**Crane-hung vacuum lifter for large glass panes**

**Who and why**
- For glazing contractors and the hire firms that serve them.
- Façade panes arrive lying flat or on edge and must be set upright in any orientation. Turning them by hand under a crane is slow and dangerous.

**What it must do**
- Lift panes of up to 2,000 kg.
- Tilt the pane under power through 90°, upright to flat, at about 3°/s.
- Turn it under power at about 3°/s, without end, in landscape or portrait.
- Accept a pane whose centre lies 100 mm off the lifter's centre.
- Spread its grip over at least 3 m of pane. The crew can reset the grip pattern with hand tools.

**Safety**
- After any single vacuum failure, still hold twice the rated pane upright on clean, dry glass (EN 13155).
- Keep its grip when power fails, and sound a warning.
- Release only by two deliberate actions.

**Fits and limits**
- Hangs from a 3.25 t bow shackle: 19 mm pin, 27 mm jaw.
- Own mass at most 600 kg, as crane capacity at full reach is scarce.
- At most 650 mm from its front to the glass side, for work behind scaffolding.
- Used outdoors, in rain and site dust.
- Handles 15 panes on one charge, and charges from 230 V.

**Business**
- 20 a year.
- Works cost at most €20,000.
- The maker is a medium-sized machinery builder with machining, fabrication, sheet metal, painting and assembly. Castings, forgings, mouldings, gears, electronics and hydraulics can be bought from regional suppliers.

---

## What the pane asks

1. **Loads.** The pane weighs 2,000 × 9.81 = 19.6 kN. Upright, only friction holds it, so the grip must resist 39 kN after a failure. A centre 100 mm off the axis asks 19.6 × 0.1 = 1.96 kN m of rotation torque.

## Holding the glass

2. **Two separate vacuum circuits.** With a single circuit, one burst hose could drop the pane. I use two, each with its own pump, tank, valve and filter, and each sized for twice the load alone. I take 70 kPa as the warning level and 0.6 as the friction of clean, dry glass. Each circuit then needs 39 / 0.6 = 65 kN, or 0.93 m² of pad. I give it 1.03 m², as a pane that hangs off the circuit's centre uses up some of the friction. With a warning at 65 kPa, only about 1.9 times the load would be left.

3. **Eighteen 300 mm pads and four of 500 mm.** Small pads alone would number 30. Four large ones in the middle row bring this down to 22, with nine small and two large on each circuit. The two outer large pads share one circuit and the two inner ones the other, which centres each circuit within 40 mm of the axis; an outer and an inner one together would leave it about 130 mm to one side. The pads are nitrile on aluminium plates, which save mass. Each rocks on a ball head against a spring, so that it seats on the glass.

4. **A welded ladder frame.** Four 80 × 50 × 4 rails in S355 carry it. With the pane flat and its weight shared by pad area, one side bends the rails by about 5.5 kN m where they meet the ring seat. At 19 cm³ each that is 5,500 / (4 × 19) = 72 MPa. Posts and arms are pairs of 80 × 30 × 3 tube with a 13 mm slot between them, so twelve pads slide and clamp with one M12 bolt each. Self-closing couplings let unused pads be disconnected.

## Tilting without adding depth

5. **Two cylinders beside the cabinet.** In front of it, a 50 mm barrel and its 29 mm valve block would use 79 of the 81 mm of depth in hand. One central cylinder would need a 54 mm bore or more and take the cabinet's middle. I put two cylinders 604 mm apart.

6. **Cylinder size.** The upright pane asks most: 19.6 kN × 0.308 m = 6.0 kN m, and about 6.6 kN m with the moving frame (estimate).
   - There the rods are fully out and push with the full 40 mm bore. At 220 bar each gives 1,257 mm² × 22 = 27.6 kN.
   - Two of them on a 141 mm lever, less 5% seal friction, give 7.4 kN m.
   - A 22 mm rod, taken as solid over the whole 724 mm between pins, buckles at π² × 210,000 × 11,500 / 724² = 45 kN.
   - The pump's 1.3 l/min fills both 300 mm strokes (0.75 l) in 35 s. That is 109° at 3.1°/s on average, toward upright.

7. **Holding the tilt.** An overcentre valve at each cylinder's rod end holds a flat pane; a single one in the power unit would let it swing if a hose burst. A load-holding valve at each cap end holds an upright one. Its thermal relief opens at 250 bar, as locked oil gains pressure when it warms.

8. **Travel past 90°.** An upright pane hangs behind the shackle and a flat one in front of it, so the head leans by about 12° one way and 7° the other (estimate). The tilt therefore runs from -11° to 98° on the head.

## Turning without end

9. **A slewing ring, with a rotary union at its centre.** The drive motors stay on the tilting carrier, so only vacuum crosses the joint and no cable winds up.

10. **Two drives.** The ring has 156 teeth and each pinion 18, a ratio of 8.67. One size 50 worm gearbox, good for 150 N m, gives 1,300 N m at the ring, which is too little. Two 8 N m motors through 30:1, at 50% efficiency, give 2 × 8 × 260 × 0.5 = 2,080 N m at 130 / 260 = 0.5 rpm, or 3°/s. Both drives use the same stock units, which suits the cost aim.

11. **A bearing beside each pinion.** At the current limit a gearbox gives 144 N m, and the tooth force is 144 / 0.036 / cos 20° = 4.3 kN. It acts 102 mm from the gearbox's centre, too far out for its own bearings. A 6305 bearing 2 mm from the pinion takes 4.26 × 102 / 69.5 = 6.3 kN, against a static rating of 11.6 kN.

## Hanging, power and control

12. **Lifting eye.** A 20 mm plate fits the 27 mm jaw. Its hole lies 80 mm in front of the frame, so a tall pane tilted right back passes it by 14 mm.

13. **Batteries.** Tilting there and back takes 100 A for 60 s, or 1.7 Ah. Turning 90° and back takes 0.5 Ah. Fifteen panes use about 33 Ah, which would empty one 33 Ah battery, so there are two.

14. **Control.** The release valves grip when unpowered, and a small back-up battery runs the alarm. Release needs a switch on the pendant and a button on the panel held together.

15. **Hoses and cables.** Vacuum hoses and motor cables leave through the cabinet's floor, hang free past the tilt axis and are tied down in front of the union. Oil hoses run round the back of the cabinet.

## Making twenty a year

At this volume and cost, casting patterns would not pay back. The structure is stock tube and plate.
- **Frame, arms, carrier, head:** tube sawn and plate laser-cut, then welded and powder-coated. Ring seats are milled and pivot holes reamed after welding, as welding pulls them out of line.
- **Drive plates and guard lids:** one pattern each, turned over for the other side.
- **Pins, shafts, studs, bearing housings:** turned. Pinions are hobbed and case-hardened.
- **Pad plates:** laser-cut aluminium, then milled. Seals are pressed in moulds.
- **Covers:** folded stainless sheet on foam gaskets, against rain.
- **Bought:** ring, union, gearboxes, motors, cylinders, power unit, pumps, valves, electrics, shackle and sling.

## Assembly and service

1. Weld, machine and coat the four structures. Press the rod pins and drive dowels into the loose carrier, so that no press force passes through the ring's balls.
2. Fit arms, pads, manifolds and union to the frame, then ring and carrier.
3. Build each drive on the bench. Tighten the gearbox screws only once the shaft has lined up gearbox and bearing. Slide the drive into mesh, then onto its dowels.
4. Equip the head, batteries last. Pin it to the carrier, then hang the cylinders, connect their oil hoses and bleed them.
5. Connect the vacuum hoses by colour, test each circuit and close the covers. The lifting eye, shackle and sling follow.

The front covers open onto batteries, filters and wiring. The tanks drain through the side plates, and the tilt pins have grease nipples.

## Check against the brief

- **2,000 kg:** the rails' 72 MPa is a fifth of S355's yield. The eye, pivots and welds are still to be worked out; load test to be done.
- **Tilt of 90°:** about 1° to 91° from plumb in landscape (estimate), to be tested. The last 1° needs a longer cylinder stroke and, as it takes 18 mm at the lifting eye, a new place for the eye. **Missed in portrait:** the frame would meet the head, so two sensors stop the pane about 10° short of plumb. Plumb, and turning there, would take a hanger that reaches over the pane: is it worth the extra hook height and mass to you?
- **Tilt speed:** 3.1°/s on average toward upright, by calculation. **Missed near flat:** on a 48 mm lever the pane starts at about 10°/s, so a longer lever there or a flow control must slow it. Toward flat the cylinders' throttles set it; to be tested.
- **Endless rotation at 3°/s:** endless turning is met with the pane at least about 10° off plumb. **Missed closer to plumb:** there the sensors stop it about 20° from level. The speed is to be tested, as the rated torque is only 6% above need before the ring's friction. If that takes more than the 120 N m left, the motors must be stronger.
- **Centre 100 mm off:** to be tested for rotation, which has 2,080 N m rated and about 2,500 N m at the current limit, against 1,960 N m and the ring's friction. **Missed for some flat panes:** more than about 45 mm toward the cabinet's front, the tilt gives way, by some 3° at 100 mm (estimate). The valves that yield protect the rod ends. The cylinders need more rod-end area or a longer lever at flat, to be worked out; a larger bore needs a larger pump and a thicker rod.
- **Grip over 3 m:** met, 3,520 mm as set. Pads and arms reset with spanners.
- **Twice the load after a failure:** not shown yet. One circuit's friction at 0.6 adds up to 70 × 1.03 × 0.6 = 43 kN, or 2.2 times the load. A pane 100 mm off lies up to 140 mm from the circuit's centre, which takes about 7% (estimate) and leaves only 2.2 × 0.93 = 2.05. Friction and offset loss must be measured, and pad area added if they eat up that margin. At a friction of 0.5 the hold is only about 1.7 times the load, so wet or dirty glass is excluded. Rain will wet some panes all the same, so the crew must dry glass and pads just before gripping, or wait, and a plate on the cabinet says so. Above about 500 m the thinner air keeps the 85 kPa pumps from the 80 kPa switch-off, so high sites need deeper pumps or a lower switch-off.
- **Power failure, warning, two-action release:** provided; to be tested.
- **Shackle:** met. The lifter and pane weigh about 2.5 t of its 3.25 t, and its 19 mm pin passes the 20 mm hole.
- **600 kg:** the pieces add up to about 534 kg (estimate). Within the limit, with about 66 kg left for the new cylinders; to be weighed.
- **650 mm depth:** met, 569 mm from warning lamp to free pad lips.
- **Outdoor use:** gaskets, glands and coating provided; rain and dust tests to be done.
- **15 panes a charge:** about half the 66 Ah, before the vacuum pumps, cold and the capacity lost at 100 A; to be worked out and tested. A 230 V charger is built in.
- **€20,000:** not costed; bought parts and shop hours are to be priced. Stock sections, shared plate patterns and standard gearboxes serve it.

To the buyer: the model that follows doesn't have the new tilt cylinders, the slower start from flat, the new place for the lifting eye or the hanger over the pane yet. The cylinders, the slower start and the open strength and grip checks hold up its release.

design.py (build123d, millimetres) builds the pieces and their assembly, and ends with product, the parts list, where each made piece names the folder of its shop programs. Its other words: bodies: what moves as one, the first standing still; joins: how the copies of a body hold; joints: a tree, each at 0 in the pose drawn; stops: copies that meet at the end of a range; loops: pins that close a linkage; couples: gears, screws, belts and cables; springs: their two ends; cables: drawn only; order: each copy with the way it comes from, and how far; show: about six seconds of the product at work; stands: false if it is held, hung or bolted down; mounted: what a wall, door or bench holds; carries: the load of its use; yearly: how many are made in a year; spec: the ratings, loads, sizes and flows of such a product; drives: what moves each axis; tools: tool points with their payload. Part 1 of 4:

FILE: design.py
"""Crane-hung vacuum lifter for glass, 2,000 kg: two vacuum circuits, 22 pads, hydraulic tilt, electric rotation."""

from collections import defaultdict, namedtuple
from math import acos, cos, degrees, inf, pi, radians, sin, sqrt, tan

from build123d import *


# Heights (z) count from the rotation axis
SIDES = (-1, 1)
QUARTERS = [(-1, 1), (-1, -1), (1, 1), (1, -1)]
LEFT, RIGHT, FRONT, BACK, DOWN, UP = (-1, 0, 0), (1, 0, 0), (0, -1, 0), (0, 1, 0), (0, 0, -1), (0, 0, 1)
PITCH = {3: 0.5, 4: 0.7, 5: 0.8, 6: 1, 8: 1.25, 10: 1.5, 12: 1.75, 20: 1.5}  # M20 x 1.5 is the thread of cable glands
CLEAR = {3: 3.4, 4: 4.5, 5: 5.5, 6: 6.6, 8: 9, 10: 11, 12: 13.5}
PORT_D, PORT_PITCH, PORT_CORE = 13.16, 1.337, 11.8  # G1/4 to ISO 228
STUB = 6  # threaded length of a G1/4 fitting
WELD_PLAY = 0.5  # between pieces that are put together for welding
VENT_D = 5  # in each tube that welding closes

# Hollow sections: depth, height, wall
Section = namedtuple("Section", "w h wall r")
RAIL = Section(80, 50, 4, 8)
SLOTTED = Section(80, 30, 3, 6)
BRACKET = Section(40, 60, 4, 8)
CENTRE_BAR = Section(40, 40, 4, 8)
FOOT_BEAM = Section(100, 50, 8, 12)
TANK = Section(80, 80, 4, 8)

# Pad frame
DEPTH = RAIL.w
SLOT = 13  # passes M12
PAIR = 2 * SLOTTED.h + SLOT
POST_X, POST_LENGTH, CAP_T = 865, 1180, 5
RAIL_LENGTH = 2 * POST_X - PAIR
AXIS_HEIGHT = POST_LENGTH / 2 + CAP_T
INNER_RAIL_Z = 190
OUTER_RAIL_Z = INNER_RAIL_Z + RAIL.h + SLOT
RAIL_TOP = OUTER_RAIL_Z + RAIL.h / 2
TIE_LENGTH = 2 * INNER_RAIL_Z - RAIL.h
INNER_TIE_X, OUTER_TIE_X = 283, 798
BRACE_ANGLE, BRACE_RUN = 35, 125
BRACE_LENGTH = BRACE_RUN / cos(radians(BRACE_ANGLE))
BRACKET_X, BRACKET_LENGTH, BRACKET_PAD_Z, BRACKET_CAP_T = 528, 100, 360, 4
POST_SPACER_Z = 225
SLEEVE_D = 20  # welded in and dressed flush where a bolt would crush a tube

# Arms
ARM_Z, ARM_LENGTH = 295, 760
ARM_ROOT = POST_X + PAIR / 2
ARM_PLATE_T, CLAMP_PLATE_T = 12, 15
ARM_PLATE_IN, ARM_PLATE_OUT, ARM_BOLT_Z = 36, 95, 22
CLAMP_PLATE_OUT = 140  # welded to the arm beyond 95 only, so that it closes on the post like a leaf
ARM_PAD_X, POST_PAD_Z = (1238, 1610), 430
HOSE_Y, TIE_HOSE_Z, TIE_W, TIE_T = 101, 22, 5, 1.2  # the hoses run behind the frame
LOWER_LEFT_PAD_X = 1273  # this pad is set further out along its slot

# Suction pads; their own z runs from the lip to the frame
SMALL_PAD_D, LARGE_PAD_D, LIP = 300, 500, 18
PLATE_Z, RIM_T, PLATE_T, HUB_D = 20, 7, 20, 204
FACE_T, RIDGE_Z, PAD_RIBS, PAD_RIB_W = 2, 10, (25, 65, 120, 170), 6  # the rubber face and the radii of its ribs
GROOVES, GROOVE_W, GROOVE_DEPTH, FACE_PORT_D = 6, 5, 3, 12  # across ribs and ridge, so that the vacuum reaches the lip
PLATE_TOP = PLATE_Z + PLATE_T
DISH_D, DISH_DEPTH = 128, 2
POCKET_D, POCKET_DEPTH = 50, 14  # room for the ball head to give
PAD_SCREW_X, PAD_SCREW_Y, PAD_PORT_R, PAD_PORT_ANGLE = 75, 27, 85, 135
BRIDGE_L, BRIDGE_W, BRIDGE_T = 180, 78, 10
BRIDGE_HOLE, BRIDGE_SEAT = 28, 36  # countersunk seat of the ball head
STUD_D, STUD_COLLAR, STUD_COLLAR_T = 26, 46, 8  # a spanner holds the stud by its hexagon collar
BALL_D, BALL_R, BALL_FOOT, BALL_SINK_D = 38, 23, 33, 27.4  # the washer that is the stud's ball head
BALL_Z = PLATE_TOP + BRIDGE_SEAT / 2 - BALL_R * sqrt(2)
STUD_FOOT = BALL_Z + sqrt(BALL_R**2 - STUD_D**2 / 4)
SPRING_WIRE, SPRING_D, SPRING_COILS, SPRING_FREE, SPRING_FITTED = 3.5, 38, 3, 42, 30
SPRING_TOP = PLATE_TOP + BRIDGE_T + SPRING_FITTED
STUD_TOP = SPRING_TOP + STUD_COLLAR_T
PAD_Y = DEPTH + STUD_TOP
CLAMP_WASHER_D, CLAMP_WASHER_T = 72, 8
ELBOW_HEIGHT, ELBOW_REACH = 19, 24

# Manifolds; a gallery for either circuit runs through each
MANIFOLD_L, MANIFOLD_W, MANIFOLD_H, MANIFOLD_X, GALLERY_Y = 240, 60, 25, 370, 15
BLUE_PORTS, BLACK_PORTS, MANIFOLD_SCREWS = (270, 330, 390), (300, 360, 420), (285, 465)
SPARE_PORTS = [(-1, -1, BLUE_PORTS[1]), (1, -1, BLACK_PORTS[1])]
COUPLING_L, CONNECTOR_L, HOSE_D = 72, 24, 10

# Slewing ring and its seat
SEAT_T, SEAT_ID, SEAT_PILOT, PILOT_PLAY = 12, 490, 3, 0.1
SEAT_CLAMP_AT = (238, 86)  # four holes by which the welded frame is screwed down to be milled
MODULE, RING_TEETH, PINION_TEETH, BACKLASH, ROOT_FILLET = 4, 156, 18, 0.2, 1.9
SEAT_OD = MODULE * (RING_TEETH + 2)  # the seat covers the ring's teeth from behind, so the guard lids end outside them
RING_T, RING_STEP, RING_FACE, RACE_D, RING_BORE, RING_COUNTERBORE, RING_SHOULDER_D = 44, 6, 40, 521, 428, 15, 606
OUTER_BOLT_R, OUTER_BOLTS, INNER_BOLT_R, INNER_BOLTS = 285, 16, 237, 14

# Rotary union
UNION_D, UNION_BASE, UNION_EAR_T, UNION_SCREW_Z, UNION_PORT_Y, UNION_NOSE_D = 48, 30, 6, 40, -45, 20
STAY_W, STAY_T, STAY_SCREW, STAY_UNION_Z, UNION_FLOAT = 40, 5, (10, 135), 18, 1
SPLITTER_X, SPLITTER_Z, SPLITTER_REACH = (18, 34), 9, 22
BUNDLE, BUNDLE_TIES, MOTOR_CABLE_D = [(48, -140), (48, -129), (40, -147), (50, -150)], (-16, -48, -80), 8  # two hoses and two motor cables, (x, y)

# Tilting carrier
CARRIER_R, CARRIER_T, CARRIER_FOOT, CARRIER_TOP = 305, 22, -272, 268
LAND_DEPTH, LAND_R = 2, 263  # milled after welding for the inner ring, which centres on its inner edge
CARRIER_BACK = -SEAT_T - RING_T - RING_STEP + LAND_DEPTH
CARRIER_Y = CARRIER_BACK - CARRIER_T
WINDOW_R, WINDOW_X, SHELF_Z, NOTCH_X, NOTCH_Z = 205, 190, 4, 62, 120
PIVOT_X, PIVOT_Y, PIVOT_Z, PIVOT_D = 140, -140, 48, 35
TILTS = (-11, 98)  # past upright and past flat by about as much as the head leans under the rated pane
BASE_W, BASE_H, BASE_T = 144, 96, 12
CHEEK_R, CHEEK_T, TONGUE_R, TONGUE_T, PIVOT_GAP = 35, 15, 38, 25, 1
FORK = TONGUE_T + 2 * PIVOT_GAP + 2 * CHEEK_T
TONGUE_FOOT = (-62, 8)  # across the foot beam, from the pivot
BUSH_OD, BUSH_PRESS, PIN_PLAY = 41, 0.06, 0.08  # the bush is bored over size by as much as the press closes it
KEEPER_L, KEEPER_W, KEEPER_T, KEEPER_BITE, KEEPER_SCREW = 62, 24, 6, 5, (26, 20)
KEEPER_SLOT, PIN_TAIL = KEEPER_T + 0.4, 14
LUG_X, LUG_T, LUG_Y, LUG_Z, LUG_R, LUG_FOOT = 266, 20, -300, -57, 32, -115
LUG_TAIL = [(0, 100), (12, 100), (36, 70), (36, 24), (110, 18)]  # (depth, z): it runs up the rim, and past the line of the pivots
WEB_X, WEB_T = 190, 15  # ties lug and pivot together inside the ring's screws
WEB_EDGE = [(10, -133), (60, -100), (60, 0), (36, 30), (36, 66), (22, 95), (10, 133)]  # (depth, z)
GUSSET_L, GUSSET_SHORT, GUSSET_T, GUSSET_Z, SNIPE = 120, 52, 10, 42, 8
GUARD_W, GUARD_T, GUARD_TOP, GUARD_BOTTOM, GUARD_LEG, GUARD_R, GUARD_SCREW = 90, 3, -250, -324, 65, 4, (28, -261)

# Two sensors keep the frame off the head when it is tilted back. One sees an inner rail, within 20 degrees of level; the other sees the carrier, from -1 degree
SENSOR_D, SENSOR_L, SENSOR_Z, SENSOR_NUT_T = 30, 70, 175, 5
LEVEL_SENSOR_Y, TILT_SENSOR_X, TILT_SENSOR_Y = -22, 100, -112

# Rotation drives
CENTRES = MODULE * (RING_TEETH + PINION_TEETH) / 2
PINION_ANGLE, DRIVE_LEAN = 40, 20
PINION_X, PINION_Z = CENTRES * sin(radians(PINION_ANGLE)), -CENTRES * cos(radians(PINION_ANGLE))
PINION_Y, PINION_W, SHAFT_D, SHAFT_PLAY, SHAFT_COLLAR_D = -14, 44, 25, 0.03, 32
KEY_W, KEY_H, KEY_SEAT, KEY_WAY, KEY_PLAY, PINION_KEY, HUB_KEY = 8, 7, 4, 3.3, 0.06, 36, 70  # DIN 6885 A
END_WASHER_D, END_WASHER_T = 36, 4
SHROUD_R, SHROUD_T, SHROUD_W, SHROUD_WRAP = 52.5, 2, 70, 250  # round the pinions
LID_BOSS_D, LID_BOSS_L, LID_GAP = 10, 10, 2.5
DRIVE_PLATE_T, DRIVE_PLATE_R, DRIVE_BOLT_R, DRIVE_BOLT_AXIS, DRIVE_BOLT_STEP, SCALLOP_R = 10, 62, 78, 62, 43, 56
DOWEL_D, DOWEL_L, DOWEL_R, DOWEL_PLAY = 8, 24, 80, 0.1  # they set the backlash: tight in the carrier, with play in the drive plate
GEARBOX_W, GEARBOX_R, GEARBOX_BOLT_R, GEARBOX_PILOT_D, WORM_OFFSET, WORM_RATIO = 92, 59, 42.5, 70, 50, 30  # size 50 worm gearbox
GEARBOX_Y = CARRIER_Y - DRIVE_PLATE_T - GEARBOX_W / 2
HUB_START = PINION_Y - CARRIER_Y + DRIVE_PLATE_T
SHAFT_ENDS = (1, HUB_START + GEARBOX_W - 1)
KEY_SEATS = ((PINION_W / 2 + 1, PINION_KEY), (HUB_START + GEARBOX_W / 2, HUB_KEY))
BEARING_OD, BEARING_W, BEARING_RACE_D, BEARING_RIDGE, BEARING_PRESS = 62, 17, 36.8, 4, 0.015  # ball bearing 6305-2RS to DIN 625 beside each pinion, on k6 and in H7
SUPPORT_WASHER_D, SUPPORT_WASHER_T = 35, 2  # DIN 988, between the pinion and the inner ring
BEARING_START = PINION_W + SUPPORT_WASHER_T
COLLAR_START = BEARING_START + BEARING_W
HOUSING_D, HOUSING_FLANGE_T, HOUSING_HUB_D, HOUSING_CHAMFER = 100, 13, 70, 0.8
HOUSING_FLATS = 2 * (SHROUD_R - LID_BOSS_D - LID_GAP)  # it goes in between the guard's bosses
HOUSING_L = HUB_START - DRIVE_PLATE_T - BEARING_START
SPIGOT_L, SPIGOT_PLAY, RELIEF_W, RELIEF_DEPTH = 6, 0.03, 2, 0.3  # the housing centres in the same bore of the drive plate as the gearbox
SPIGOT_D = GEARBOX_PILOT_D + PILOT_PLAY - SPIGOT_PLAY
INPUT_X, FLANGE_D, FLANGE_T, FLANGE_BOLT_R, ADAPTER_PILOT_D, ADAPTER_PILOT = 80, 90, 8, 37.5, 60, 2.5  # motor flange IEC 60072, 63 B14, with M5 screws
INPUT_D, INPUT_L, INPUT_KEY = 11, 23, 4  # its shaft end
ADAPTER_L, ADAPTER_NECK_D, ADAPTER_BORE, ADAPTER_PLAY = 32, 48, 30, 0.08
CAN_Y, CAN_Z, CAN_R, CAN_ENDS = -20, 30, 28, (66, 162)
COVER_FLANGE_T = 5

# Cylinders, 40 bore and 22 rod
CYLINDER_X, CYLINDER_TOP, EYE_D, EYE_W, EYE_R = 302, 638, 25, 20, 23
BARREL_D, BARREL_END, BORE_D, ROD_D, GLAND_L, PISTON_L, ROD_EYE_NECK = 50, 383, 40, 22, 22, 22, 38
TOP_EYE, PIVOT = Vector(LUG_Y, CYLINDER_TOP), Vector(PIVOT_Y, PIVOT_Z)
LUG_ENDS = [PIVOT + (Vector(LUG_Y, LUG_Z) - PIVOT).rotate(Axis.Z, -tilt) for tilt in TILTS]
EYE_CENTRES = CYLINDER_TOP - LUG_Z
ROD_TRAVEL = [EYE_CENTRES - (TOP_EYE - lug).length for lug in LUG_ENDS]
STROKE = ROD_TRAVEL[1] - ROD_TRAVEL[0]
CAP_PORT, ROD_PORT, OIL_FITTING_L, OIL_ELBOW_H = (40, -100), (54, -352), 58, 18
PILOT_PIPE_D, PILOT_PIPE_AT = 4, (25, 8)  # two along the barrel: by them the pressure in either end's line opens the other end's valve
JOURNAL_L, PIN_PRESS, PIN_HEAD_D, PIN_HEAD_T = 22, 0.04, 32, 3  # the pins are pressed in from inside, and can be renewed
JOURNAL_X, BARREL_BOSS_D, ROD_BOSS_D = CYLINDER_X - JOURNAL_L / 2, 45, 54

# Head
HEAD_X, HEAD_FRONT, HEAD_BACK, HEAD_BOTTOM, HEAD_TOP = 260, -390, -135, 138, 865
SIDE_T, TOP_T, FLOOR_T, BACK_T, DOUBLER_T, FOOT_MITRE = 10, 12, 10, 5, 12, 35
INSIDE_X, FLOOR_Z, WALL_Y = HEAD_X - SIDE_T, HEAD_BOTTOM + FLOOR_T, HEAD_BACK - BACK_T
BEAM_Y = -170
DOUBLER_W, DOUBLER_TOP, DOUBLER_SPAN = 80, 858, (-382, -310)
RIB_Y, RIB_T, RIB_X, RIB_END, RIB_MIDDLE = -280, 20, 252, 48, 66
ROOF = HEAD_TOP + TOP_T
LIFT_T, LIFT_Y, LIFT_Z, LIFT_R, LIFT_HOLE = 20, -80, 1092, 26, 20  # clear of a tall pane that is tilted right back; takes a 3.25 t shackle to EN 13889
LIFT_CHEEK_T, LIFT_CHEEK_H, LIFT_SPAN, LIFT_GAP = 15, 90, (-380, -140), 0.75
LIFT_SHOULDERS = (LIFT_CHEEK_H, RIB_MIDDLE)  # above the roof; the high front one gives the eye its depth over the notch for the rib
LIFT_PINS, LIFT_PIN_Z, LIFT_PIN_D, LIFT_PIN_PLAY = (-345, -175), 922, 25, 0.15
LIFT_FORK = LIFT_T + 2 * (LIFT_GAP + LIFT_CHEEK_T)
COVER_Y, COVER_T, COVER_X, SEAM_Z, SEAM = -385, 2, 247, 683, 2
COVER_LIP_X, COVER_LIP, COVER_R, COVER_RELIEF = 225.5, 16, 2, 3
RIM_W, RIM_H, COVER_FRAME_T = 24, 20, 5  # behind the covers
GASKET_T = 3  # closed-cell foam behind the covers and between their lips, squeezed to the width of the seam
FRAME_Y = COVER_Y + COVER_T + SEAM
COVER_SCREWS = [(s * 236, z) for s in SIDES for z in (178, 348, 508, 667)] + [(0, 159)]
PANEL_SCREWS = [(s * 236, z) for s in SIDES for z in (697, 845)] + [(s * 108, 854) for s in SIDES]
DRAIN_AT, DRAIN_D = (-236, -350), 10  # in the floor; air for the batteries comes in by it
SIDE_PORT_Y, INLET_Z, BREATHER_Z, LEAD_AT, ISOLATOR_AT, ISOLATOR_D = -250, 825, 795, (-215, 530), (-250, 700), 22
FLOOR_GLANDS, GLAND_HEIGHT = [(135, -345), (168, -345), (201, -345), (168, -312), (135, -312)], 24

# Gauge panel
LAMP_Z, DIAL_Z, BUTTON_Z, PANEL_COLUMN = 828, 769, 714, 181
GREEN_LAMPS, RED_LAMPS, LAMP_D, BUTTON_D = (-PANEL_COLUMN, -69, 108), (-108, 69), 14, 22
GAUGE_X, GAUGE_D, GAUGE_FLANGE_D, GAUGE_SCREW_R, VOLTMETER_D = 88, 63, 82, 37.5, 52
FLASH_L, FLASH_W, FLASH_SCREW_X, FLASH_LEAD_D = 108, 40, 46, 12
PENDANT_L, PENDANT_W, PENDANT_T, PENDANT_X, PENDANT_PITCH = 190, 60, 55, -54, 30
MAGNET_D, MAGNET_T, MAGNET_X = 16, 4.5, 60
NOTICE_SIZE, NOTICE_Z = (160, 100, 1), 590  # on the front cover

# Inside the cabinet
TANK_Y, TANK_Z, TANK_PORTS = -185, (810, 710), (-150, -100, -40)  # check valve, switch, release valve
TANK_CAP_T, TANK_DRAIN, TANK_ACCESS_D = 8, 29, 20  # a plug low in each cap lets water out through the side plate
TANK_END, BOSS_D, BOSS_L = INSIDE_X - TANK_CAP_T, 22, 12
BATTERY_SIZE, BATTERY_X, BATTERY_POST = (130, 195, 165), (-140, 0), (42, -75)
CRADLE_T, CRADLE_W, CRADLE_REACH, CRADLE_PLAY = 8, 16, 40, 0.8
STRAP_Y, STRAP_W, STRAP_T, STRAP_BOLTS = -235, 30, 5, (-215, 75)
BACKUP_AT, BACKUP_SIZE, BACKUP_FOOT = (150, -275), (100, 29, 65), 58
POWER_UNIT_AT, POWER_UNIT_SCREW_Z, POWER_UNIT_W = (168, 420), 44, 110
UNIT_PORT, UNIT_BOSS_D, UNIT_BOSS_L = (30, 24), 24, BACK_T + 2  # its four ports stand out through the back plate, bedded in sealant
PUMPS_AT, PUMP_FEET = [(-145, 400), (20, 400)], (66, 32)
CHARGER_AT, CHARGER_FEET = (-145, 510), (68, 35)
FUSE_AT, LINE_AT, CONTROLLER_AT, CONTACTOR_AT, FOOT_X, FOOT_T = (-175, 646), (-175, 595), (-65, 618), (50, 618), 40, 3
FUSE_BOX_AT, EARTH_AT, EARTH_STUDS_AT = (170, 640), (-205, 452), [(-205, 740), (-200, 600)]
BOARD_AT, BOARD_L, BOARD_W, BOARD_T, PILLAR_L, PLUG_HEIGHT = (20, 515), 170, 128, 1.6, 10, 11
BOARD_HOLES = [(x, y) for x in (-80, 0, 80) for y in (-59, 59)]
PLUGS = {"supply": (-62, -54), "pump 1": (-42, -54), "pump 2": (-22, -54), "valve 1": (13, -54), "release": (35, -54), "valve 2": (57, -54), "tilt valve": (-78, 38),
         "switches 1": (-61, 54), "switches 2": (-38, 54), "back-up": (-17, 54), "panel": (24, 54), "contactors": (58, 54), "sensors": (78, 34), "pendant": (78, -14)}


def polar(r, angle):
    return r * cos(radians(angle)), r * sin(radians(angle))


def circle_of(r, count, start=0):
    return [polar(r, start + 360 * k / count) for k in range(count)]


def corners_of(x, y):
    return [(sx * x, sy * y) for sx, sy in QUARTERS]


def moved(centre, points):
    return [(centre[0] + x, centre[1] + y) for x, y in points]


def drive_bolts(side):
    """The three bolts of a drive plate, about its pinion."""
    return [(-side * x, y) for x, y in (polar(DRIVE_BOLT_R, DRIVE_BOLT_AXIS + k * DRIVE_BOLT_STEP) for k in (-1, 0, 1))]


def drive_dowels(side):
    """The two dowels of a drive plate, between its bolts."""
    return [(-side * x, y) for x, y in (polar(DOWEL_R, DRIVE_BOLT_AXIS + k * DRIVE_BOLT_STEP / 2) for k in SIDES)]


def lid_screws(side):
    """The two screws of a guard's lid, about its pinion; they stand between the gearbox's screws."""
    return circle_of(SHROUD_R - LID_BOSS_D / 2, 2, side * (DRIVE_LEAN + 45))


OUTER_BOLT_AT, INNER_BOLT_AT = circle_of(OUTER_BOLT_R, OUTER_BOLTS, 180 / OUTER_BOLTS), circle_of(INNER_BOLT_R, INNER_BOLTS, -90)
DRIVE_BOLT_AT = [p for s in SIDES for p in moved((s * PINION_X, PINION_Z), drive_bolts(s))]
DRIVE_DOWEL_AT = [p for s in SIDES for p in moved((s * PINION_X, PINION_Z), drive_dowels(s))]
GUARD_SCREW_AT, STAY_SCREW_AT = ([(s * x, z) for s in SIDES] for x, z in (GUARD_SCREW, STAY_SCREW))
UNIT_SCREW_AT, BACKUP_SCREW_AT = [(0, s * POWER_UNIT_SCREW_Z) for s in SIDES], [(s * BACKUP_FOOT, 0) for s in SIDES]
GAUGE_SCREW_AT = [p for s in SIDES for p in moved((s * GAUGE_X, DIAL_Z), circle_of(GAUGE_SCREW_R, 3, 90))]
FLASH_SCREW_AT = [(s * FLASH_SCREW_X, BUTTON_Z) for s in SIDES]
WALL_SCREW_AT = [*(p for c in PUMPS_AT for p in moved(c, corners_of(*PUMP_FEET))), *moved(CHARGER_AT, corners_of(*CHARGER_FEET)),
                 *((x + s * FOOT_X, z) for x, z in (FUSE_AT, LINE_AT, CONTROLLER_AT, CONTACTOR_AT, FUSE_BOX_AT) for s in SIDES)]
MOTOR_SCREW_AT, ADAPTER_SCREW_AT = circle_of(FLANGE_BOLT_R, 4), circle_of(FLANGE_BOLT_R, 4, 45)
PAD_SCREW_AT, PAD_PORT_AT = corners_of(PAD_SCREW_X, PAD_SCREW_Y), polar(PAD_PORT_R, PAD_PORT_ANGLE)

# Drilled holes, in each piece's own coordinates. A pitch makes one a thread; core is the drilled depth of a blind thread
Bore = namedtuple("Bore", "at along d depth pitch core reamed", defaults=(0, 0, False))


def tapped(points, top, d, depth, core=0):
    return [Bore((x, y, top), DOWN, d, depth, PITCH.get(d, PORT_PITCH), core) for x, y in points]


def reamed(points, top, d):
    return [Bore((x, y, top), DOWN, d, top, reamed=True) for x, y in points]


def vent(section, x):
    return Bore((x, section.w / 2, 0), FRONT, VENT_D, section.wall)


def pad_hole(section, x=0):
    return Bore((x, -section.w / 2, 0), BACK, SLEEVE_D + 0.2, section.w)


def end_thread(z, along, d=10, depth=21):
    return Bore((0, 0, z), along, d, depth, PITCH[d], depth + 5)


def gallery(y, ports):
    ends = [Bore((s * MANIFOLD_L / 2, y, 0), (-s, 0, 0), PORT_D, 10, PORT_PITCH, MANIFOLD_L / 2 + 2) for s in SIDES]
    return tapped([(x - MANIFOLD_X, y) for x in ports], MANIFOLD_H / 2, PORT_D, 8, MANIFOLD_H / 2 - 2) + ends


PAD_PLATE_HOLES = tapped(PAD_SCREW_AT, PLATE_TOP, 8, 14, 16) + tapped([PAD_PORT_AT], PLATE_TOP, PORT_D, PLATE_T)
HOLES = {
    "Inner rail": [vent(RAIL, 0)],
    "Outer rail": [vent(RAIL, BRACKET_X / 2)] + tapped([(s * x, 0) for s in SIDES for x in MANIFOLD_SCREWS], RAIL.h / 2, 4, RAIL.wall),
    "Post tube": [vent(SLOTTED, 20 - POST_LENGTH / 2)],
    "Arm tube": [],
    "Inner tie": [pad_hole(RAIL)],
    "Outer tie": [pad_hole(BRACKET)],
    "Centre bar": [vent(CENTRE_BAR, 0)] + [Bore((s * UNION_SCREW_Z, -CENTRE_BAR.w / 2, 0), BACK, 4, CENTRE_BAR.wall, PITCH[4]) for s in SIDES],
    "Brace": [vent(RAIL, BRACE_LENGTH / 2)],
    "Pad bracket": [pad_hole(BRACKET, BRACKET_PAD_Z - RAIL_TOP - BRACKET_LENGTH / 2)],
    "Long sleeve": [end_thread(0, UP, 12, 24)],
    "Ring seat": tapped(OUTER_BOLT_AT, SEAT_T, 10, SEAT_T) + [Bore((x, y, SEAT_T + SEAT_PILOT), DOWN, CLEAR[6], SEAT_T + SEAT_PILOT) for x, y in corners_of(*SEAT_CLAMP_AT)],
    "Clamp plate": tapped([(0, s * ARM_BOLT_Z) for s in SIDES], CLAMP_PLATE_T, 12, CLAMP_PLATE_T),
    "Small pad plate": PAD_PLATE_HOLES,
    "Large pad plate": PAD_PLATE_HOLES,
    "Pad stud": tapped([(0, 0)], STUD_TOP, 12, STUD_TOP - STUD_FOOT),
    "Manifold": gallery(GALLERY_Y, BLUE_PORTS) + gallery(-GALLERY_Y, BLACK_PORTS) + [Bore((x - MANIFOLD_X, 0, MANIFOLD_H / 2), DOWN, CLEAR[4], MANIFOLD_H) for x in MANIFOLD_SCREWS],
    "Carrier plate": tapped(DRIVE_BOLT_AT, CARRIER_T, 12, CARRIER_T) + tapped(GUARD_SCREW_AT + STAY_SCREW_AT, CARRIER_T, 6, CARRIER_T)
    + [Bore((x, y, CARRIER_T), DOWN, CLEAR[12], CARRIER_T) for x, y in INNER_BOLT_AT] + reamed(DRIVE_DOWEL_AT, CARRIER_T, DOWEL_D),
    "Pivot cheek": tapped([(KEEPER_SCREW[0], s * KEEPER_SCREW[1]) for s in SIDES], CHEEK_T, 8, CHEEK_T) + reamed([(0, 0)], CHEEK_T, PIVOT_D),
    "Pivot tongue": reamed([(0, 0)], TONGUE_T, BUSH_OD),
    "Cylinder lug": reamed([(0, LUG_Z)], LUG_T, EYE_D),
    "Rod boss": reamed([(0, 0)], JOURNAL_X - LUG_X - LUG_T, EYE_D),
    "Barrel boss": reamed([(0, 0)], JOURNAL_X - HEAD_X - DOUBLER_T, EYE_D),
    "Side doubler": reamed([(0, 0)], DOUBLER_T, EYE_D),
    "Eye cheek": reamed([(y, LIFT_PIN_Z) for y in LIFT_PINS], LIFT_CHEEK_T, LIFT_PIN_D),
    "Lifting eye": reamed([(y, LIFT_PIN_Z) for y in LIFT_PINS], LIFT_T, LIFT_PIN_D),
    "Pivot pin": [end_thread(FORK + PIN_TAIL, DOWN, 6, 8)._replace(core=FORK / 2 + PIN_TAIL + 3), Bore((-PIVOT_D / 2, 0, FORK / 2), RIGHT, 3, 16, 0, 16)],  # grease way
    "Rod pin": [end_thread(JOURNAL_X + JOURNAL_L - LUG_X, DOWN)],
    "Barrel pin": [end_thread(JOURNAL_X + JOURNAL_L - INSIDE_X, DOWN)],
    "Eye pin": [end_thread(LIFT_FORK + 0.5, DOWN)],
    "Drive plate": [Bore((x, y, DRIVE_PLATE_T), DOWN, CLEAR[8], DRIVE_PLATE_T) for x, y in circle_of(GEARBOX_BOLT_R, 4, -DRIVE_LEAN)] + reamed(drive_dowels(-1), DRIVE_PLATE_T, DOWEL_D + DOWEL_PLAY),
    "Guard boss": tapped([(0, 0)], LID_BOSS_L, 5, LID_BOSS_L),
    "Bearing housing": [Bore((x, y, HOUSING_FLANGE_T), DOWN, CLEAR[8], HOUSING_FLANGE_T) for x, y in circle_of(GEARBOX_BOLT_R, 4, 45)],
    "Pinion shaft": [end_thread(SHAFT_ENDS[0], UP), end_thread(SHAFT_ENDS[1], DOWN)],
    "Motor adapter": tapped(MOTOR_SCREW_AT, ADAPTER_L, 6, FLANGE_T)  # the inner flange's screws go in through the outer flange
    + [Bore((x, y, z), DOWN, d, FLANGE_T) for z, d in ((ADAPTER_L, 9), (FLANGE_T, CLEAR[5])) for x, y in ADAPTER_SCREW_AT],
    "Left side plate": tapped([(SIDE_PORT_Y, INLET_Z)], SIDE_T, 20, SIDE_T) + reamed([(LUG_Y, CYLINDER_TOP)], SIDE_T, EYE_D),
    "Right side plate": tapped([LEAD_AT, (SIDE_PORT_Y, BREATHER_Z)], SIDE_T, 20, SIDE_T) + reamed([(LUG_Y, CYLINDER_TOP)], SIDE_T, EYE_D),
    "Floor plate": tapped(FLOOR_GLANDS, FLOOR_T, 20, FLOOR_T) + tapped([(x, STRAP_Y) for x in STRAP_BOLTS], FLOOR_T, 8, FLOOR_T) + tapped(moved(BACKUP_AT, BACKUP_SCREW_AT), FLOOR_T, 5, FLOOR_T),
    "Back plate": tapped(WALL_SCREW_AT + [EARTH_AT], BACK_T, 5, BACK_T) + tapped(moved(BOARD_AT, BOARD_HOLES), BACK_T, 3, BACK_T),
    "Cover frame": tapped(COVER_SCREWS + PANEL_SCREWS, COVER_FRAME_T, 5, COVER_FRAME_T),
    "Vacuum tank": [Bore((x, -TANK.w / 2, 0), BACK, 10, TANK.wall) for x in TANK_PORTS],
    "Tank cap": tapped([(-TANK_DRAIN, 0)], TANK_CAP_T, PORT_D, TANK_CAP_T),
    "Tank boss": tapped([(0, 0)], BOSS_L, PORT_D, BOSS_L),
}


# ---------------------------------------------------------------- features that many pieces share
ON_FOOT = (Align.CENTER, Align.CENTER, Align.MIN)


def core_of(bore):
    """The drill for a hole: the stock tapping size under a thread."""
    return bore.d if not bore.pitch else PORT_CORE if bore.d == PORT_D else {8: 6.8, 12: 10.2}.get(bore.d, round(bore.d - bore.pitch, 1))


def rod(d, length, at=(0, 0, 0), along=UP, mode=Mode.ADD):
    with Locations(Plane(at, z_dir=along)):
        Cylinder(d / 2, length, align=ON_FOOT, mode=mode)


def block(xs, ys, zs, radius=0, mode=Mode.ADD):
    """A block between two x, y and z, its edges along z rounded."""
    with BuildSketch(Plane.XY.offset(zs[0])) as plan:
        with Locations((sum(xs) / 2, sum(ys) / 2)):
            RectangleRounded(xs[1] - xs[0], ys[1] - ys[0], radius) if radius else Rectangle(xs[1] - xs[0], ys[1] - ys[0])
    extrude(plan.sketch, zs[1] - zs[0], mode=mode)


def hexagon(across_flats, z0, z1, mode=Mode.ADD):
    with BuildSketch(Plane.XY.offset(z0)) as plan:
        RegularPolygon(across_flats / 2, 6, major_radius=False)
    extrude(plan.sketch, z1 - z0, mode=mode)


def turned(profile, mode=Mode.ADD):
    """Revolves a profile of (radius, z) about Z."""
    with BuildSketch(Plane.XZ) as half:
        Polygon(*profile, align=None)
    revolve(half.sketch, Axis.Z, mode=mode)


def drill(bores):
    for bore in bores:
        rod(bore.d, bore.depth, bore.at, bore.along, Mode.SUBTRACT)
        if bore.core:
            rod(core_of(bore), bore.core, bore.at, bore.along, Mode.SUBTRACT)


def holes(d, points):
    with Locations(*points):
        Circle(d / 2, mode=Mode.SUBTRACT)


def spanning(xs, ys, radius=0, mode=Mode.ADD):
    with Locations((sum(xs) / 2, sum(ys) / 2)):
        size = abs(xs[1] - xs[0]), abs(ys[1] - ys[0])
        RectangleRounded(*size, radius, mode=mode) if radius else Rectangle(*size, mode=mode)


def tangent_point(centre, r, point, hand):
    """Where the line from a point touches a circle, on its left (1) or right (-1) seen from the centre."""
    away = Vector(point) - Vector(centre)
    return Vector(centre) + (away.normalized() * r).rotate(Axis.Z, hand * degrees(acos(r / away.length)))


def hollow_section(section):
    with BuildSketch(Plane.YZ) as ring:
        RectangleRounded(section.w, section.h, section.r)
        RectangleRounded(section.w - 2 * section.wall, section.h - 2 * section.wall, section.r - section.wall, mode=Mode.SUBTRACT)
    return ring.sketch


def tube(section, length, bores=()):
    with BuildPart() as piece:
        extrude(hollow_section(section), length / 2, both=True)
        drill(bores)
    return piece.part


def mitred_tube(section, ends, bevels, bores=()):
    with BuildPart() as piece:
        extrude(hollow_section(section), max(map(abs, ends)) + 2 * section.h, both=True)
        for x, bevel, keep in zip(ends, bevels, (Keep.TOP, Keep.BOTTOM)):
            split(bisect_by=Plane((x, 0, 0), z_dir=(1, 0, -tan(radians(bevel)))), keep=keep)
        drill(bores)
    return piece.part


def washer(outer, bore, thickness):
    with BuildPart() as piece:
        with BuildSketch():
            Circle(outer / 2)
            Circle(bore / 2, mode=Mode.SUBTRACT)
        extrude(amount=thickness)
    return piece.part


def boss(d, bore):
    return washer(d, bore.d, bore.depth)


def flat_bar(xs, ys, thickness, radius=0, hole_d=0, hole_at=(), bores=()):
    with BuildPart() as piece:
        with BuildSketch():
            spanning(xs, ys, radius)
            if hole_at:
                holes(hole_d, hole_at)
        extrude(amount=thickness)
        drill(bores)
    return piece.part


def about(size):
    return -size / 2, size / 2


def gear_outline(teeth):
    """Involute teeth of 20 degrees, the first one on +X."""
    pitch_r = MODULE * teeth / 2
    base_r, root_r, tip_r = pitch_r * cos(radians(20)), pitch_r - 1.25 * MODULE, pitch_r + MODULE
    involute = lambda r: tan(acos(base_r / r)) - acos(base_r / r)
    half = lambda r: degrees((pi * MODULE / 2 - BACKLASH) / (2 * pitch_r) + involute(pitch_r) - involute(max(r, base_r)))
    start_r, step = max(base_r, root_r), 360 / teeth
    flank = [start_r + (tip_r - start_r) * f for f in (0, 0.1, 0.3, 0.6, 1)]
    edges = []
    for angle in (k * step for k in range(teeth)):
        for hand in SIDES:
            points = [Vector(polar(r, angle + hand * half(r))) for r in flank]
            edges.append(Edge.make_spline(points) if base_r > root_r else Edge.make_three_point_arc(points[0], points[3], points[4]))
            if base_r > root_r:
                edges.append(Edge.make_line(polar(root_r, angle + hand * half(root_r)), points[0]))
        edges.append(Edge.make_three_point_arc(*(polar(tip_r, angle + k * half(tip_r)) for k in (-1, 0, 1))))
        edges.append(Edge.make_three_point_arc(*(polar(root_r, angle + a) for a in (half(root_r), step / 2, step - half(root_r)))))
    return Face(Wire.combine(edges)[0])


# ---------------------------------------------------------------- pad frame and arms
def make_inner_rail():
    return tube(RAIL, RAIL_LENGTH, HOLES["Inner rail"])


def make_outer_rail():
    return tube(RAIL, RAIL_LENGTH, HOLES["Outer rail"])


def make_inner_tie():
    return tube(RAIL, TIE_LENGTH, HOLES["Inner tie"])


def make_outer_tie():
    return tube(BRACKET, TIE_LENGTH, HOLES["Outer tie"])


def make_centre_bar():
    return tube(CENTRE_BAR, TIE_LENGTH, HOLES["Centre bar"])


def make_brace():
    return mitred_tube(RAIL, (0, BRACE_LENGTH), (BRACE_ANGLE, BRACE_ANGLE - 90), HOLES["Brace"])


def make_slot_spacer():
    return tube(RAIL, SLOT)


def make_pad_bracket():
    return tube(BRACKET, BRACKET_LENGTH, HOLES["Pad bracket"])


def make_long_sleeve():
    """Solid and tapped: it lies under the slewing ring, so its pad is screwed on from behind."""
    with BuildPart() as sleeve:
        rod(SLEEVE_D, RAIL.w)
        drill(HOLES["Long sleeve"])
    return sleeve.part


def make_short_sleeve():
    return washer(SLEEVE_D, SLOT, BRACKET.w)


def make_bracket_cap():
    return flat_bar(about(BRACKET.h), about(BRACKET.w), BRACKET_CAP_T, BRACKET.r)


def make_post_tube():
    return tube(SLOTTED, POST_LENGTH, HOLES["Post tube"])


def make_end_cap():
    return flat_bar(about(PAIR), about(DEPTH), CAP_T, SLOTTED.r)


def make_ring_seat():
    """Its face, and the pilot that centres the outer ring, are milled on the welded frame."""
    pilot = RACE_D / 2
    with BuildPart() as seat:
        turned([(SEAT_ID / 2, 0), (SEAT_OD / 2, 0), (SEAT_OD / 2, SEAT_T), (pilot, SEAT_T), (pilot, SEAT_T + SEAT_PILOT), (SEAT_ID / 2, SEAT_T + SEAT_PILOT)])
        drill(HOLES["Ring seat"])
    return seat.part


def make_arm_tube():
    return tube(SLOTTED, ARM_LENGTH)


def make_arm_plate():
    return flat_bar((-ARM_PLATE_IN, ARM_PLATE_OUT), about(PAIR), ARM_PLATE_T, 3, SLOT, [(0, s * ARM_BOLT_Z) for s in SIDES])


def make_clamp_plate():
    return flat_bar((-ARM_PLATE_IN, CLAMP_PLATE_OUT), about(PAIR), CLAMP_PLATE_T, 3, bores=HOLES["Clamp plate"])


def make_manifold():
    with BuildPart() as manifold:
        Box(MANIFOLD_L, MANIFOLD_W, MANIFOLD_H)
        drill(HOLES["Manifold"])
    return manifold.part


# ---------------------------------------------------------------- suction pads
def pad_plate(d):
    with BuildPart() as plate:
        with Locations((0, 0, PLATE_Z)):
            Cylinder(d / 2 - LIP, RIM_T, align=ON_FOOT)
            Cylinder(HUB_D / 2, PLATE_T, align=ON_FOOT)
        chamfer(plate.edges().sort_by(Axis.Z)[-1], 2)
        rod(DISH_D, DISH_DEPTH, (0, 0, PLATE_TOP), DOWN, Mode.SUBTRACT)
        rod(POCKET_D, POCKET_DEPTH, (0, 0, PLATE_TOP), DOWN, Mode.SUBTRACT)
        drill(PAD_PLATE_HOLES)
    return plate.part


def seal_profile(d):
    """Bonded to the plate's rim and face; the lip seals, and the ridge and the ribs inside it bear the glass."""
    r, top, face, half = d / 2 - LIP, PLATE_Z + RIM_T, PLATE_Z - FACE_T, PAD_RIB_W / 2
    back = [(0, PLATE_Z), (r, PLATE_Z), (r, top), (r + 5, top), (r + 7, PLATE_Z - 3), (d / 2, 2)]
    lip = [(d / 2, 0), (d / 2 - 2, 0), (r, RIDGE_Z + 2), (r - 7, RIDGE_Z), (r - 18, RIDGE_Z), (r - 20, face)]
    ribs = [corner for x in PAD_RIBS[::-1] if x < r - 40 for corner in ((x + half + 1, face), (x + half, RIDGE_Z), (x - half, RIDGE_Z), (x - half - 1, face))]
    return [*back, *lip, *ribs, (0, face)]


def pad_seal(d):
    with BuildPart() as seal:
        turned(seal_profile(d))
        for k in range(GROOVES):
            with BuildSketch(Plane.YZ.rotated((0, 0, 360 * k / GROOVES))) as groove:
                Polygon((-GROOVE_W / 2, RIDGE_Z), (GROOVE_W / 2, RIDGE_Z), (GROOVE_W / 2 - 1, RIDGE_Z + GROOVE_DEPTH), (1 - GROOVE_W / 2, RIDGE_Z + GROOVE_DEPTH), align=None)
            extrude(groove.sketch, d / 2 - LIP - 1, mode=Mode.SUBTRACT)
        rod(FACE_PORT_D, FACE_T, (*PAD_PORT_AT, PLATE_Z), DOWN, Mode.SUBTRACT)
    return seal.part


def make_small_pad_plate():
    return pad_plate(SMALL_PAD_D)


def make_large_pad_plate():
    return pad_plate(LARGE_PAD_D)


def make_small_pad_seal():
    return pad_seal(SMALL_PAD_D)


def make_large_pad_seal():
    return pad_seal(LARGE_PAD_D)


def make_pad_bridge():
    with BuildPart() as bridge:
        with BuildSketch():
            RectangleRounded(BRIDGE_L, BRIDGE_W, 12)
            holes(CLEAR[8], PAD_SCREW_AT)
        extrude(amount=BRIDGE_T)
        with Locations(Plane((0, 0, 0), z_dir=DOWN)):
            CounterSinkHole(BRIDGE_HOLE / 2, BRIDGE_SEAT / 2, counter_sink_angle=90)
    return bridge.part


def on_ball(d):
    return d / 2, BALL_Z + sqrt(BALL_R**2 - d * d / 4)


def make_pad_stud():
    with BuildPart() as stud:
        rod(STUD_D, SPRING_TOP - STUD_FOOT, (0, 0, STUD_FOOT))
        hexagon(STUD_COLLAR, SPRING_TOP, STUD_TOP)
        drill(HOLES["Pad stud"])
    return stud.part


def make_ball_washer():
    with BuildPart() as ball:
        with BuildSketch(Plane.XZ):
            with BuildLine():
                Polyline(on_ball(STUD_D), (0, STUD_FOOT), (0, BALL_FOOT), (BALL_D / 2, BALL_FOOT), on_ball(BALL_D))
                RadiusArc(on_ball(BALL_D), on_ball(STUD_D), -BALL_R)
            make_face()
        revolve(axis=Axis.Z)
        with Locations(Plane((0, 0, BALL_FOOT), z_dir=DOWN)):
            CounterSinkHole(SLOT / 2, BALL_SINK_D / 2, counter_sink_angle=90)
    return ball.part


def make_pad_spring():
    """The room that its coils take when fitted"""
    return washer(SPRING_D, SPRING_D - 2 * SPRING_WIRE, SPRING_FITTED)


def make_clamp_washer():
    return washer(CLAMP_WASHER_D, SLOT, CLAMP_WASHER_T)


# ---------------------------------------------------------------- tilting carrier
def make_carrier_plate():
    with BuildPart() as plate:
        with BuildSketch():
            Circle(CARRIER_R)
            spanning((-CARRIER_R - 1, CARRIER_R + 1), (CARRIER_FOOT, CARRIER_TOP), mode=Mode.INTERSECT)
            with Locations(*DRIVE_BOLT_AT):
                Circle(20)
            holes(2 * SCALLOP_R, [(s * PINION_X, PINION_Z) for s in SIDES])
            holes(SENSOR_D + 0.5, [(0, SENSOR_Z)])
            with BuildSketch(mode=Mode.SUBTRACT):
                Circle(WINDOW_R)
                spanning((-WINDOW_X, WINDOW_X), (-WINDOW_R - 1, SHELF_Z), 8, Mode.INTERSECT)
                spanning((-NOTCH_X, NOTCH_X), (-NOTCH_Z, NOTCH_Z), 12)
        extrude(amount=CARRIER_T)
        with BuildSketch():
            Circle(LAND_R)
            Circle((RING_BORE - PILOT_PLAY) / 2, mode=Mode.SUBTRACT)
        extrude(amount=LAND_DEPTH, mode=Mode.SUBTRACT)
        drill(HOLES["Carrier plate"])
    return plate.part


def make_pivot_base():
    return flat_bar(about(BASE_W), about(BASE_H), BASE_T, 4)


def make_pivot_cheek():
    """A round end about the origin, its square foot toward +X."""
    with BuildPart() as cheek:
        with BuildSketch():
            Circle(CHEEK_R)
            spanning((0, CARRIER_Y - BASE_T - PIVOT_Y), (-CHEEK_R, CHEEK_R))
        extrude(amount=CHEEK_T)
        drill(HOLES["Pivot cheek"])
    return cheek.part


def make_pivot_tongue():
    """Its foot is set forward, so that the carrier can tilt back over it."""
    foot = [(HEAD_BOTTOM - FOOT_BEAM.h - PIVOT_Z, y) for y in TONGUE_FOOT]
    touch = [tangent_point((0, 0), TONGUE_R, p, s) for p, s in zip(foot, SIDES)]
    with BuildPart() as tongue:
        with BuildSketch():
            with BuildLine():
                Polyline(touch[0], *foot, touch[1])
                ThreePointArc(touch[1], (-TONGUE_R, 0), touch[0])
            make_face()
        extrude(amount=TONGUE_T)
        drill(HOLES["Pivot tongue"])
    return tongue.part

def make_pivot_bush():
    inner, outer = (PIVOT_D + BUSH_PRESS) / 2, (BUSH_OD + BUSH_PRESS) / 2
    with BuildPart() as bush:
        turned([(inner, 0), (outer, 0), (outer, TONGUE_T - 1), (outer - 0.5, TONGUE_T), (inner + 0.5, TONGUE_T), (inner, TONGUE_T - 0.5)])
    return bush.part


def make_pivot_pin():
    with BuildPart() as pin:
        Cylinder((PIVOT_D - PIN_PLAY) / 2, FORK + PIN_TAIL, align=ON_FOOT)
        chamfer(pin.edges().sort_by(Axis.Z)[0], 1.5)
        block((PIVOT_D / 2 - KEEPER_BITE, PIVOT_D), about(PIVOT_D), (FORK, FORK + KEEPER_SLOT), mode=Mode.SUBTRACT)
        drill(HOLES["Pivot pin"])
    return pin.part


def make_keeper_plate():
    edge = PIVOT_D / 2 - KEEPER_BITE + 0.3
    return flat_bar((edge, edge + KEEPER_W), about(KEEPER_L), KEEPER_T, 3, CLEAR[8], [(KEEPER_SCREW[0], s * KEEPER_SCREW[1]) for s in SIDES])


def make_cylinder_lug():
    foot = [(CARRIER_Y - LUG_Y - depth, z) for depth, z in [(0, LUG_FOOT), *LUG_TAIL]]
    touch = [tangent_point((0, LUG_Z), LUG_R, p, s) for p, s in zip((foot[0], foot[-1]), SIDES)]
    with BuildPart() as lug:
        with BuildSketch():
            with BuildLine():
                Polyline(touch[0], *foot, touch[1])
                ThreePointArc(touch[1], (-LUG_R, LUG_Z), touch[0])
            make_face()
        extrude(amount=LUG_T)
        drill(HOLES["Cylinder lug"])
    return lug.part


def make_carrier_web():
    """It stands on the carrier, and steps over the pivot base."""
    with BuildPart() as web:
        with BuildSketch():
            Polygon(*[(-depth, z) for depth, z in [(0, WEB_EDGE[-1][1]), *WEB_EDGE[::-1], (0, WEB_EDGE[0][1])]], align=None)
            spanning((-BASE_T, 0), (SHELF_Z - WELD_PLAY, SHELF_Z + BASE_H + WELD_PLAY), mode=Mode.SUBTRACT)
        extrude(amount=WEB_T)
    return web.part


def make_lug_gusset():
    """Between the lug and the web, its corners sniped for their welds."""
    w = LUG_X - WEB_X - WEB_T
    with BuildPart() as gusset:
        with BuildSketch():
            Polygon((SNIPE, 0), (w - SNIPE, 0), (w, SNIPE), (w, GUSSET_SHORT), (SNIPE, GUSSET_L), (0, GUSSET_L), (0, SNIPE), align=None)
        extrude(amount=GUSSET_T)
    return gusset.part


def make_rod_boss():
    return boss(ROD_BOSS_D, *HOLES["Rod boss"])


def make_barrel_boss():
    return boss(BARREL_BOSS_D, *HOLES["Barrel boss"])


def pin_profile(piece):
    """(diameter, z) from the tip to the head. A cylinder's pin is tight in its seat and has play in the eye; nowhere is it shouldered."""
    end = HOLES[piece][0].at[2]
    if piece == "Eye pin":
        shank = [(LIFT_PIN_D - LIFT_PIN_PLAY, z) for z in (end - 1, 0)]
    else:
        shank = [(EYE_D - PIN_PLAY, z) for z in (end - 1, end - JOURNAL_L)] + [(EYE_D + PIN_PRESS, z) for z in (end - JOURNAL_L - 2, 0)]
    return [(shank[0][0] - 2, end), *shank, (PIN_HEAD_D, 0), (PIN_HEAD_D, -PIN_HEAD_T)]


def headed_pin(piece):
    profile = pin_profile(piece)
    with BuildPart() as pin:
        turned([(0, profile[0][1]), *[(d / 2, z) for d, z in profile], (0, -PIN_HEAD_T)])
        drill(HOLES[piece])
    return pin.part


def make_rod_pin():
    return headed_pin("Rod pin")


def make_barrel_pin():
    return headed_pin("Barrel pin")


def make_eye_pin():
    return headed_pin("Eye pin")


def make_end_washer():
    return washer(END_WASHER_D, CLEAR[10], END_WASHER_T)


def make_union_stay():
    """Two screw heads on the union's housing lie in its slot: it stops the housing turning, and lets it float."""
    with BuildPart() as stay:
        with BuildSketch():
            spanning(about(STAY_W), (0, STAY_SCREW[1] + 12), 4)
            Circle(UNION_D / 2 + 6)
            Circle(UNION_NOSE_D / 2 + UNION_FLOAT, mode=Mode.SUBTRACT)
            SlotCenterToCenter(2 * STAY_UNION_Z, SOCKET[5][0] + 2 * UNION_FLOAT, rotation=90, mode=Mode.SUBTRACT)
            holes(CLEAR[6], STAY_SCREW_AT)
        extrude(amount=STAY_T)
    return stay.part


def make_gear_guard():
    with BuildPart() as guard:
        with BuildSketch(Plane.YZ) as side:
            Polygon((GUARD_TOP, 0), (GUARD_TOP, GUARD_T), (GUARD_BOTTOM, GUARD_T), (GUARD_BOTTOM, -GUARD_LEG), (GUARD_BOTTOM + GUARD_T, -GUARD_LEG), (GUARD_BOTTOM + GUARD_T, 0), align=None)
            fillet(side.vertices().sort_by_distance((GUARD_BOTTOM, GUARD_T))[0], GUARD_R + GUARD_T)
            fillet(side.vertices().sort_by_distance((GUARD_BOTTOM + GUARD_T, 0))[0], GUARD_R)
        extrude(amount=GUARD_W / 2, both=True)
        drill([Bore((x, y, 0), UP, CLEAR[6], GUARD_T) for x, y in GUARD_SCREW_AT])
    return guard.part


# ---------------------------------------------------------------- rotation drives
def make_drive_plate():
    """The left one; the right one is the same plate turned over."""
    bolts = drive_bolts(-1)
    with BuildPart() as plate:
        with BuildSketch():
            Circle(DRIVE_PLATE_R)
            with BuildLine():
                first, last = DRIVE_BOLT_AXIS - DRIVE_BOLT_STEP - 15, DRIVE_BOLT_AXIS + DRIVE_BOLT_STEP + 15
                rim = CenterArc((0, 0), DRIVE_BOLT_R + 20, first, last - first)
                Polyline(rim @ 1, tangent_point((0, 0), DRIVE_PLATE_R, rim @ 1, 1), tangent_point((0, 0), DRIVE_PLATE_R, rim @ 0, -1), rim @ 0)
            make_face()
            Circle((GEARBOX_PILOT_D + PILOT_PLAY) / 2, mode=Mode.SUBTRACT)
            holes(CLEAR[12], bolts)
        extrude(amount=DRIVE_PLATE_T)
        drill(HOLES["Drive plate"])
    return plate.part


def make_pinion_guard():
    with BuildPart() as guard:
        with BuildSketch(Plane.XZ):
            spanning((SHROUD_R, SHROUD_R + SHROUD_T), (0, SHROUD_W))
        revolve(axis=Axis.Z, revolution_arc=SHROUD_WRAP)
    return guard.part


def make_guard_boss():
    return washer(LID_BOSS_D, 5, LID_BOSS_L)


def make_guard_lid():
    """Closes the back of the pinion guard outside the ring's seat. The left one; the right one is turned over."""
    with BuildPart() as lid:
        with BuildSketch():
            Circle(SHROUD_R + SHROUD_T)
            holes(END_WASHER_D + 2 * LID_GAP, [(0, 0)])
            holes(SEAT_OD + 2 * LID_GAP, [(PINION_X, -PINION_Z)])
            holes(CLEAR[5], lid_screws(-1))
        extrude(amount=SHROUD_T)
    return lid.part


def keyed_bore(length, z=0):
    rod(SHAFT_D, length, (0, 0, z), mode=Mode.SUBTRACT)
    block((0, SHAFT_D / 2 + KEY_WAY), about(KEY_W + KEY_PLAY), (z, z + length), mode=Mode.SUBTRACT)


def make_pinion():
    with BuildPart() as pinion:
        outline = gear_outline(PINION_TEETH)
        roots = [v for v in outline.vertices() if Vector(v).length < MODULE * (PINION_TEETH / 2 - 1.2)]
        extrude(outline.fillet_2d(ROOT_FILLET, roots), PINION_W, dir=UP)
        keyed_bore(PINION_W)
    return pinion.part


def key_outline(z, length):
    with BuildSketch(Plane((SHAFT_D / 2 - KEY_SEAT, 0, z), x_dir=UP, z_dir=RIGHT)) as outline:
        SlotOverall(length, KEY_W)
    return outline.sketch


def make_pinion_shaft():
    r, seat, collar, (start, end) = (SHAFT_D - SHAFT_PLAY) / 2, (SHAFT_D + BEARING_PRESS) / 2, SHAFT_COLLAR_D / 2, SHAFT_ENDS
    with BuildPart() as shaft:
        turned([(0, start), (r - 1, start), (r, start + 1), (r, PINION_W), (seat, BEARING_START), (seat, COLLAR_START), (collar, COLLAR_START),
                (collar, HUB_START), (r, HUB_START), (r, end - 1), (r - 1, end), (0, end)])
        for z, length in KEY_SEATS:
            extrude(key_outline(z, length), KEY_H, mode=Mode.SUBTRACT)
        drill(HOLES["Pinion shaft"])
    return shaft.part


def make_bearing_housing():
    """Leads the tooth force into the drive plate. The gearbox locates the shaft endwise, so the outer ring floats in a plain bore."""
    bore, spigot, flange, hub, edge = BEARING_OD / 2, SPIGOT_D / 2, HOUSING_D / 2, HOUSING_HUB_D / 2, HOUSING_CHAMFER
    with BuildPart() as housing:
        turned([(bore, -SPIGOT_L), (spigot - edge, -SPIGOT_L), (spigot, edge - SPIGOT_L), (spigot, -RELIEF_W), (spigot - RELIEF_DEPTH, -RELIEF_W), (spigot - RELIEF_DEPTH, 0),
                (flange, 0), (flange, HOUSING_FLANGE_T), (hub, HOUSING_FLANGE_T), (hub, HOUSING_L), (bore + edge, HOUSING_L), (bore, HOUSING_L - edge)])
        block(about(HOUSING_FLATS), about(2 * HOUSING_D), (-SPIGOT_L, HOUSING_L), mode=Mode.INTERSECT)
        drill(HOLES["Bearing housing"])
    return housing.part


def make_motor_adapter():
    flange, neck, bore, pilot = FLANGE_D / 2, ADAPTER_NECK_D / 2, ADAPTER_BORE / 2, (ADAPTER_PILOT_D - ADAPTER_PLAY) / 2
    with BuildPart() as adapter:
        turned([(bore, -ADAPTER_PILOT), (pilot - 0.5, -ADAPTER_PILOT), (pilot, 0.5 - ADAPTER_PILOT), (pilot, 0), (flange, 0), (flange, FLANGE_T), (neck, FLANGE_T),
                (neck, ADAPTER_L - FLANGE_T), (flange, ADAPTER_L - FLANGE_T), (flange, ADAPTER_L), (bore + 0.5, ADAPTER_L), (bore, ADAPTER_L - 0.5)])
        drill(HOLES["Motor adapter"])
    return adapter.part


# ---------------------------------------------------------------- head
def side_plate(bores, isolator):
    with BuildPart() as plate:
        with BuildSketch():
            spanning((HEAD_FRONT, HEAD_BACK), (HEAD_BOTTOM, HEAD_TOP))
            holes(TANK_ACCESS_D, [(TANK_Y, z - TANK_DRAIN) for z in TANK_Z])
            if isolator:
                holes(ISOLATOR_D + 0.4, [ISOLATOR_AT])
        extrude(amount=SIDE_T)
        drill(bores)
    return plate.part


def make_left_side_plate():
    return side_plate(HOLES["Left side plate"], False)


def make_right_side_plate():
    return side_plate(HOLES["Right side plate"], True)


def make_side_doubler():
    r, top = DOUBLER_W / 2, [(y - LUG_Y, DOUBLER_TOP - CYLINDER_TOP) for y in DOUBLER_SPAN[::-1]]
    touch = [tangent_point((0, 0), r, p, s) for p, s in zip(top, SIDES)]
    with BuildPart() as doubler:
        with BuildSketch():
            with BuildLine():
                Polyline(touch[0], *top, touch[1])
                ThreePointArc(touch[1], (0, -r), touch[0])
            make_face()
        extrude(amount=DOUBLER_T)
        drill(HOLES["Side doubler"])
    return doubler.part


def make_top_plate():
    return flat_bar((-HEAD_X, HEAD_X), (HEAD_FRONT, HEAD_BACK), TOP_T, 3)


def make_floor_plate():
    return flat_bar((-INSIDE_X, INSIDE_X), (HEAD_FRONT, HEAD_BACK), FLOOR_T, 0, DRAIN_D, [DRAIN_AT], HOLES["Floor plate"])


def make_back_plate():
    with BuildPart() as plate:
        with BuildSketch():
            spanning((-INSIDE_X, INSIDE_X), (FLOOR_Z, HEAD_TOP))
            holes(CLEAR[10], moved(POWER_UNIT_AT, UNIT_SCREW_AT))
            holes(UNIT_BOSS_D + 0.6, moved(POWER_UNIT_AT, corners_of(*UNIT_PORT)))
            holes(SENSOR_D + 0.5, [(TILT_SENSOR_X, SENSOR_Z)])
        extrude(amount=BACK_T)
        drill(HOLES["Back plate"])
    return plate.part


def cover_opening():
    spanning((RIM_W - INSIDE_X, INSIDE_X - RIM_W), (FLOOR_Z + RIM_H, HEAD_TOP - RIM_H), 6, Mode.SUBTRACT)


def make_cover_frame():
    with BuildPart() as frame:
        with BuildSketch():
            spanning((-INSIDE_X, INSIDE_X), (FLOOR_Z, HEAD_TOP))
            cover_opening()
        extrude(amount=COVER_FRAME_T)
        drill(HOLES["Cover frame"])
    return frame.part


FOOT_END = HEAD_X - FOOT_BEAM.h / 2 * tan(radians(FOOT_MITRE))
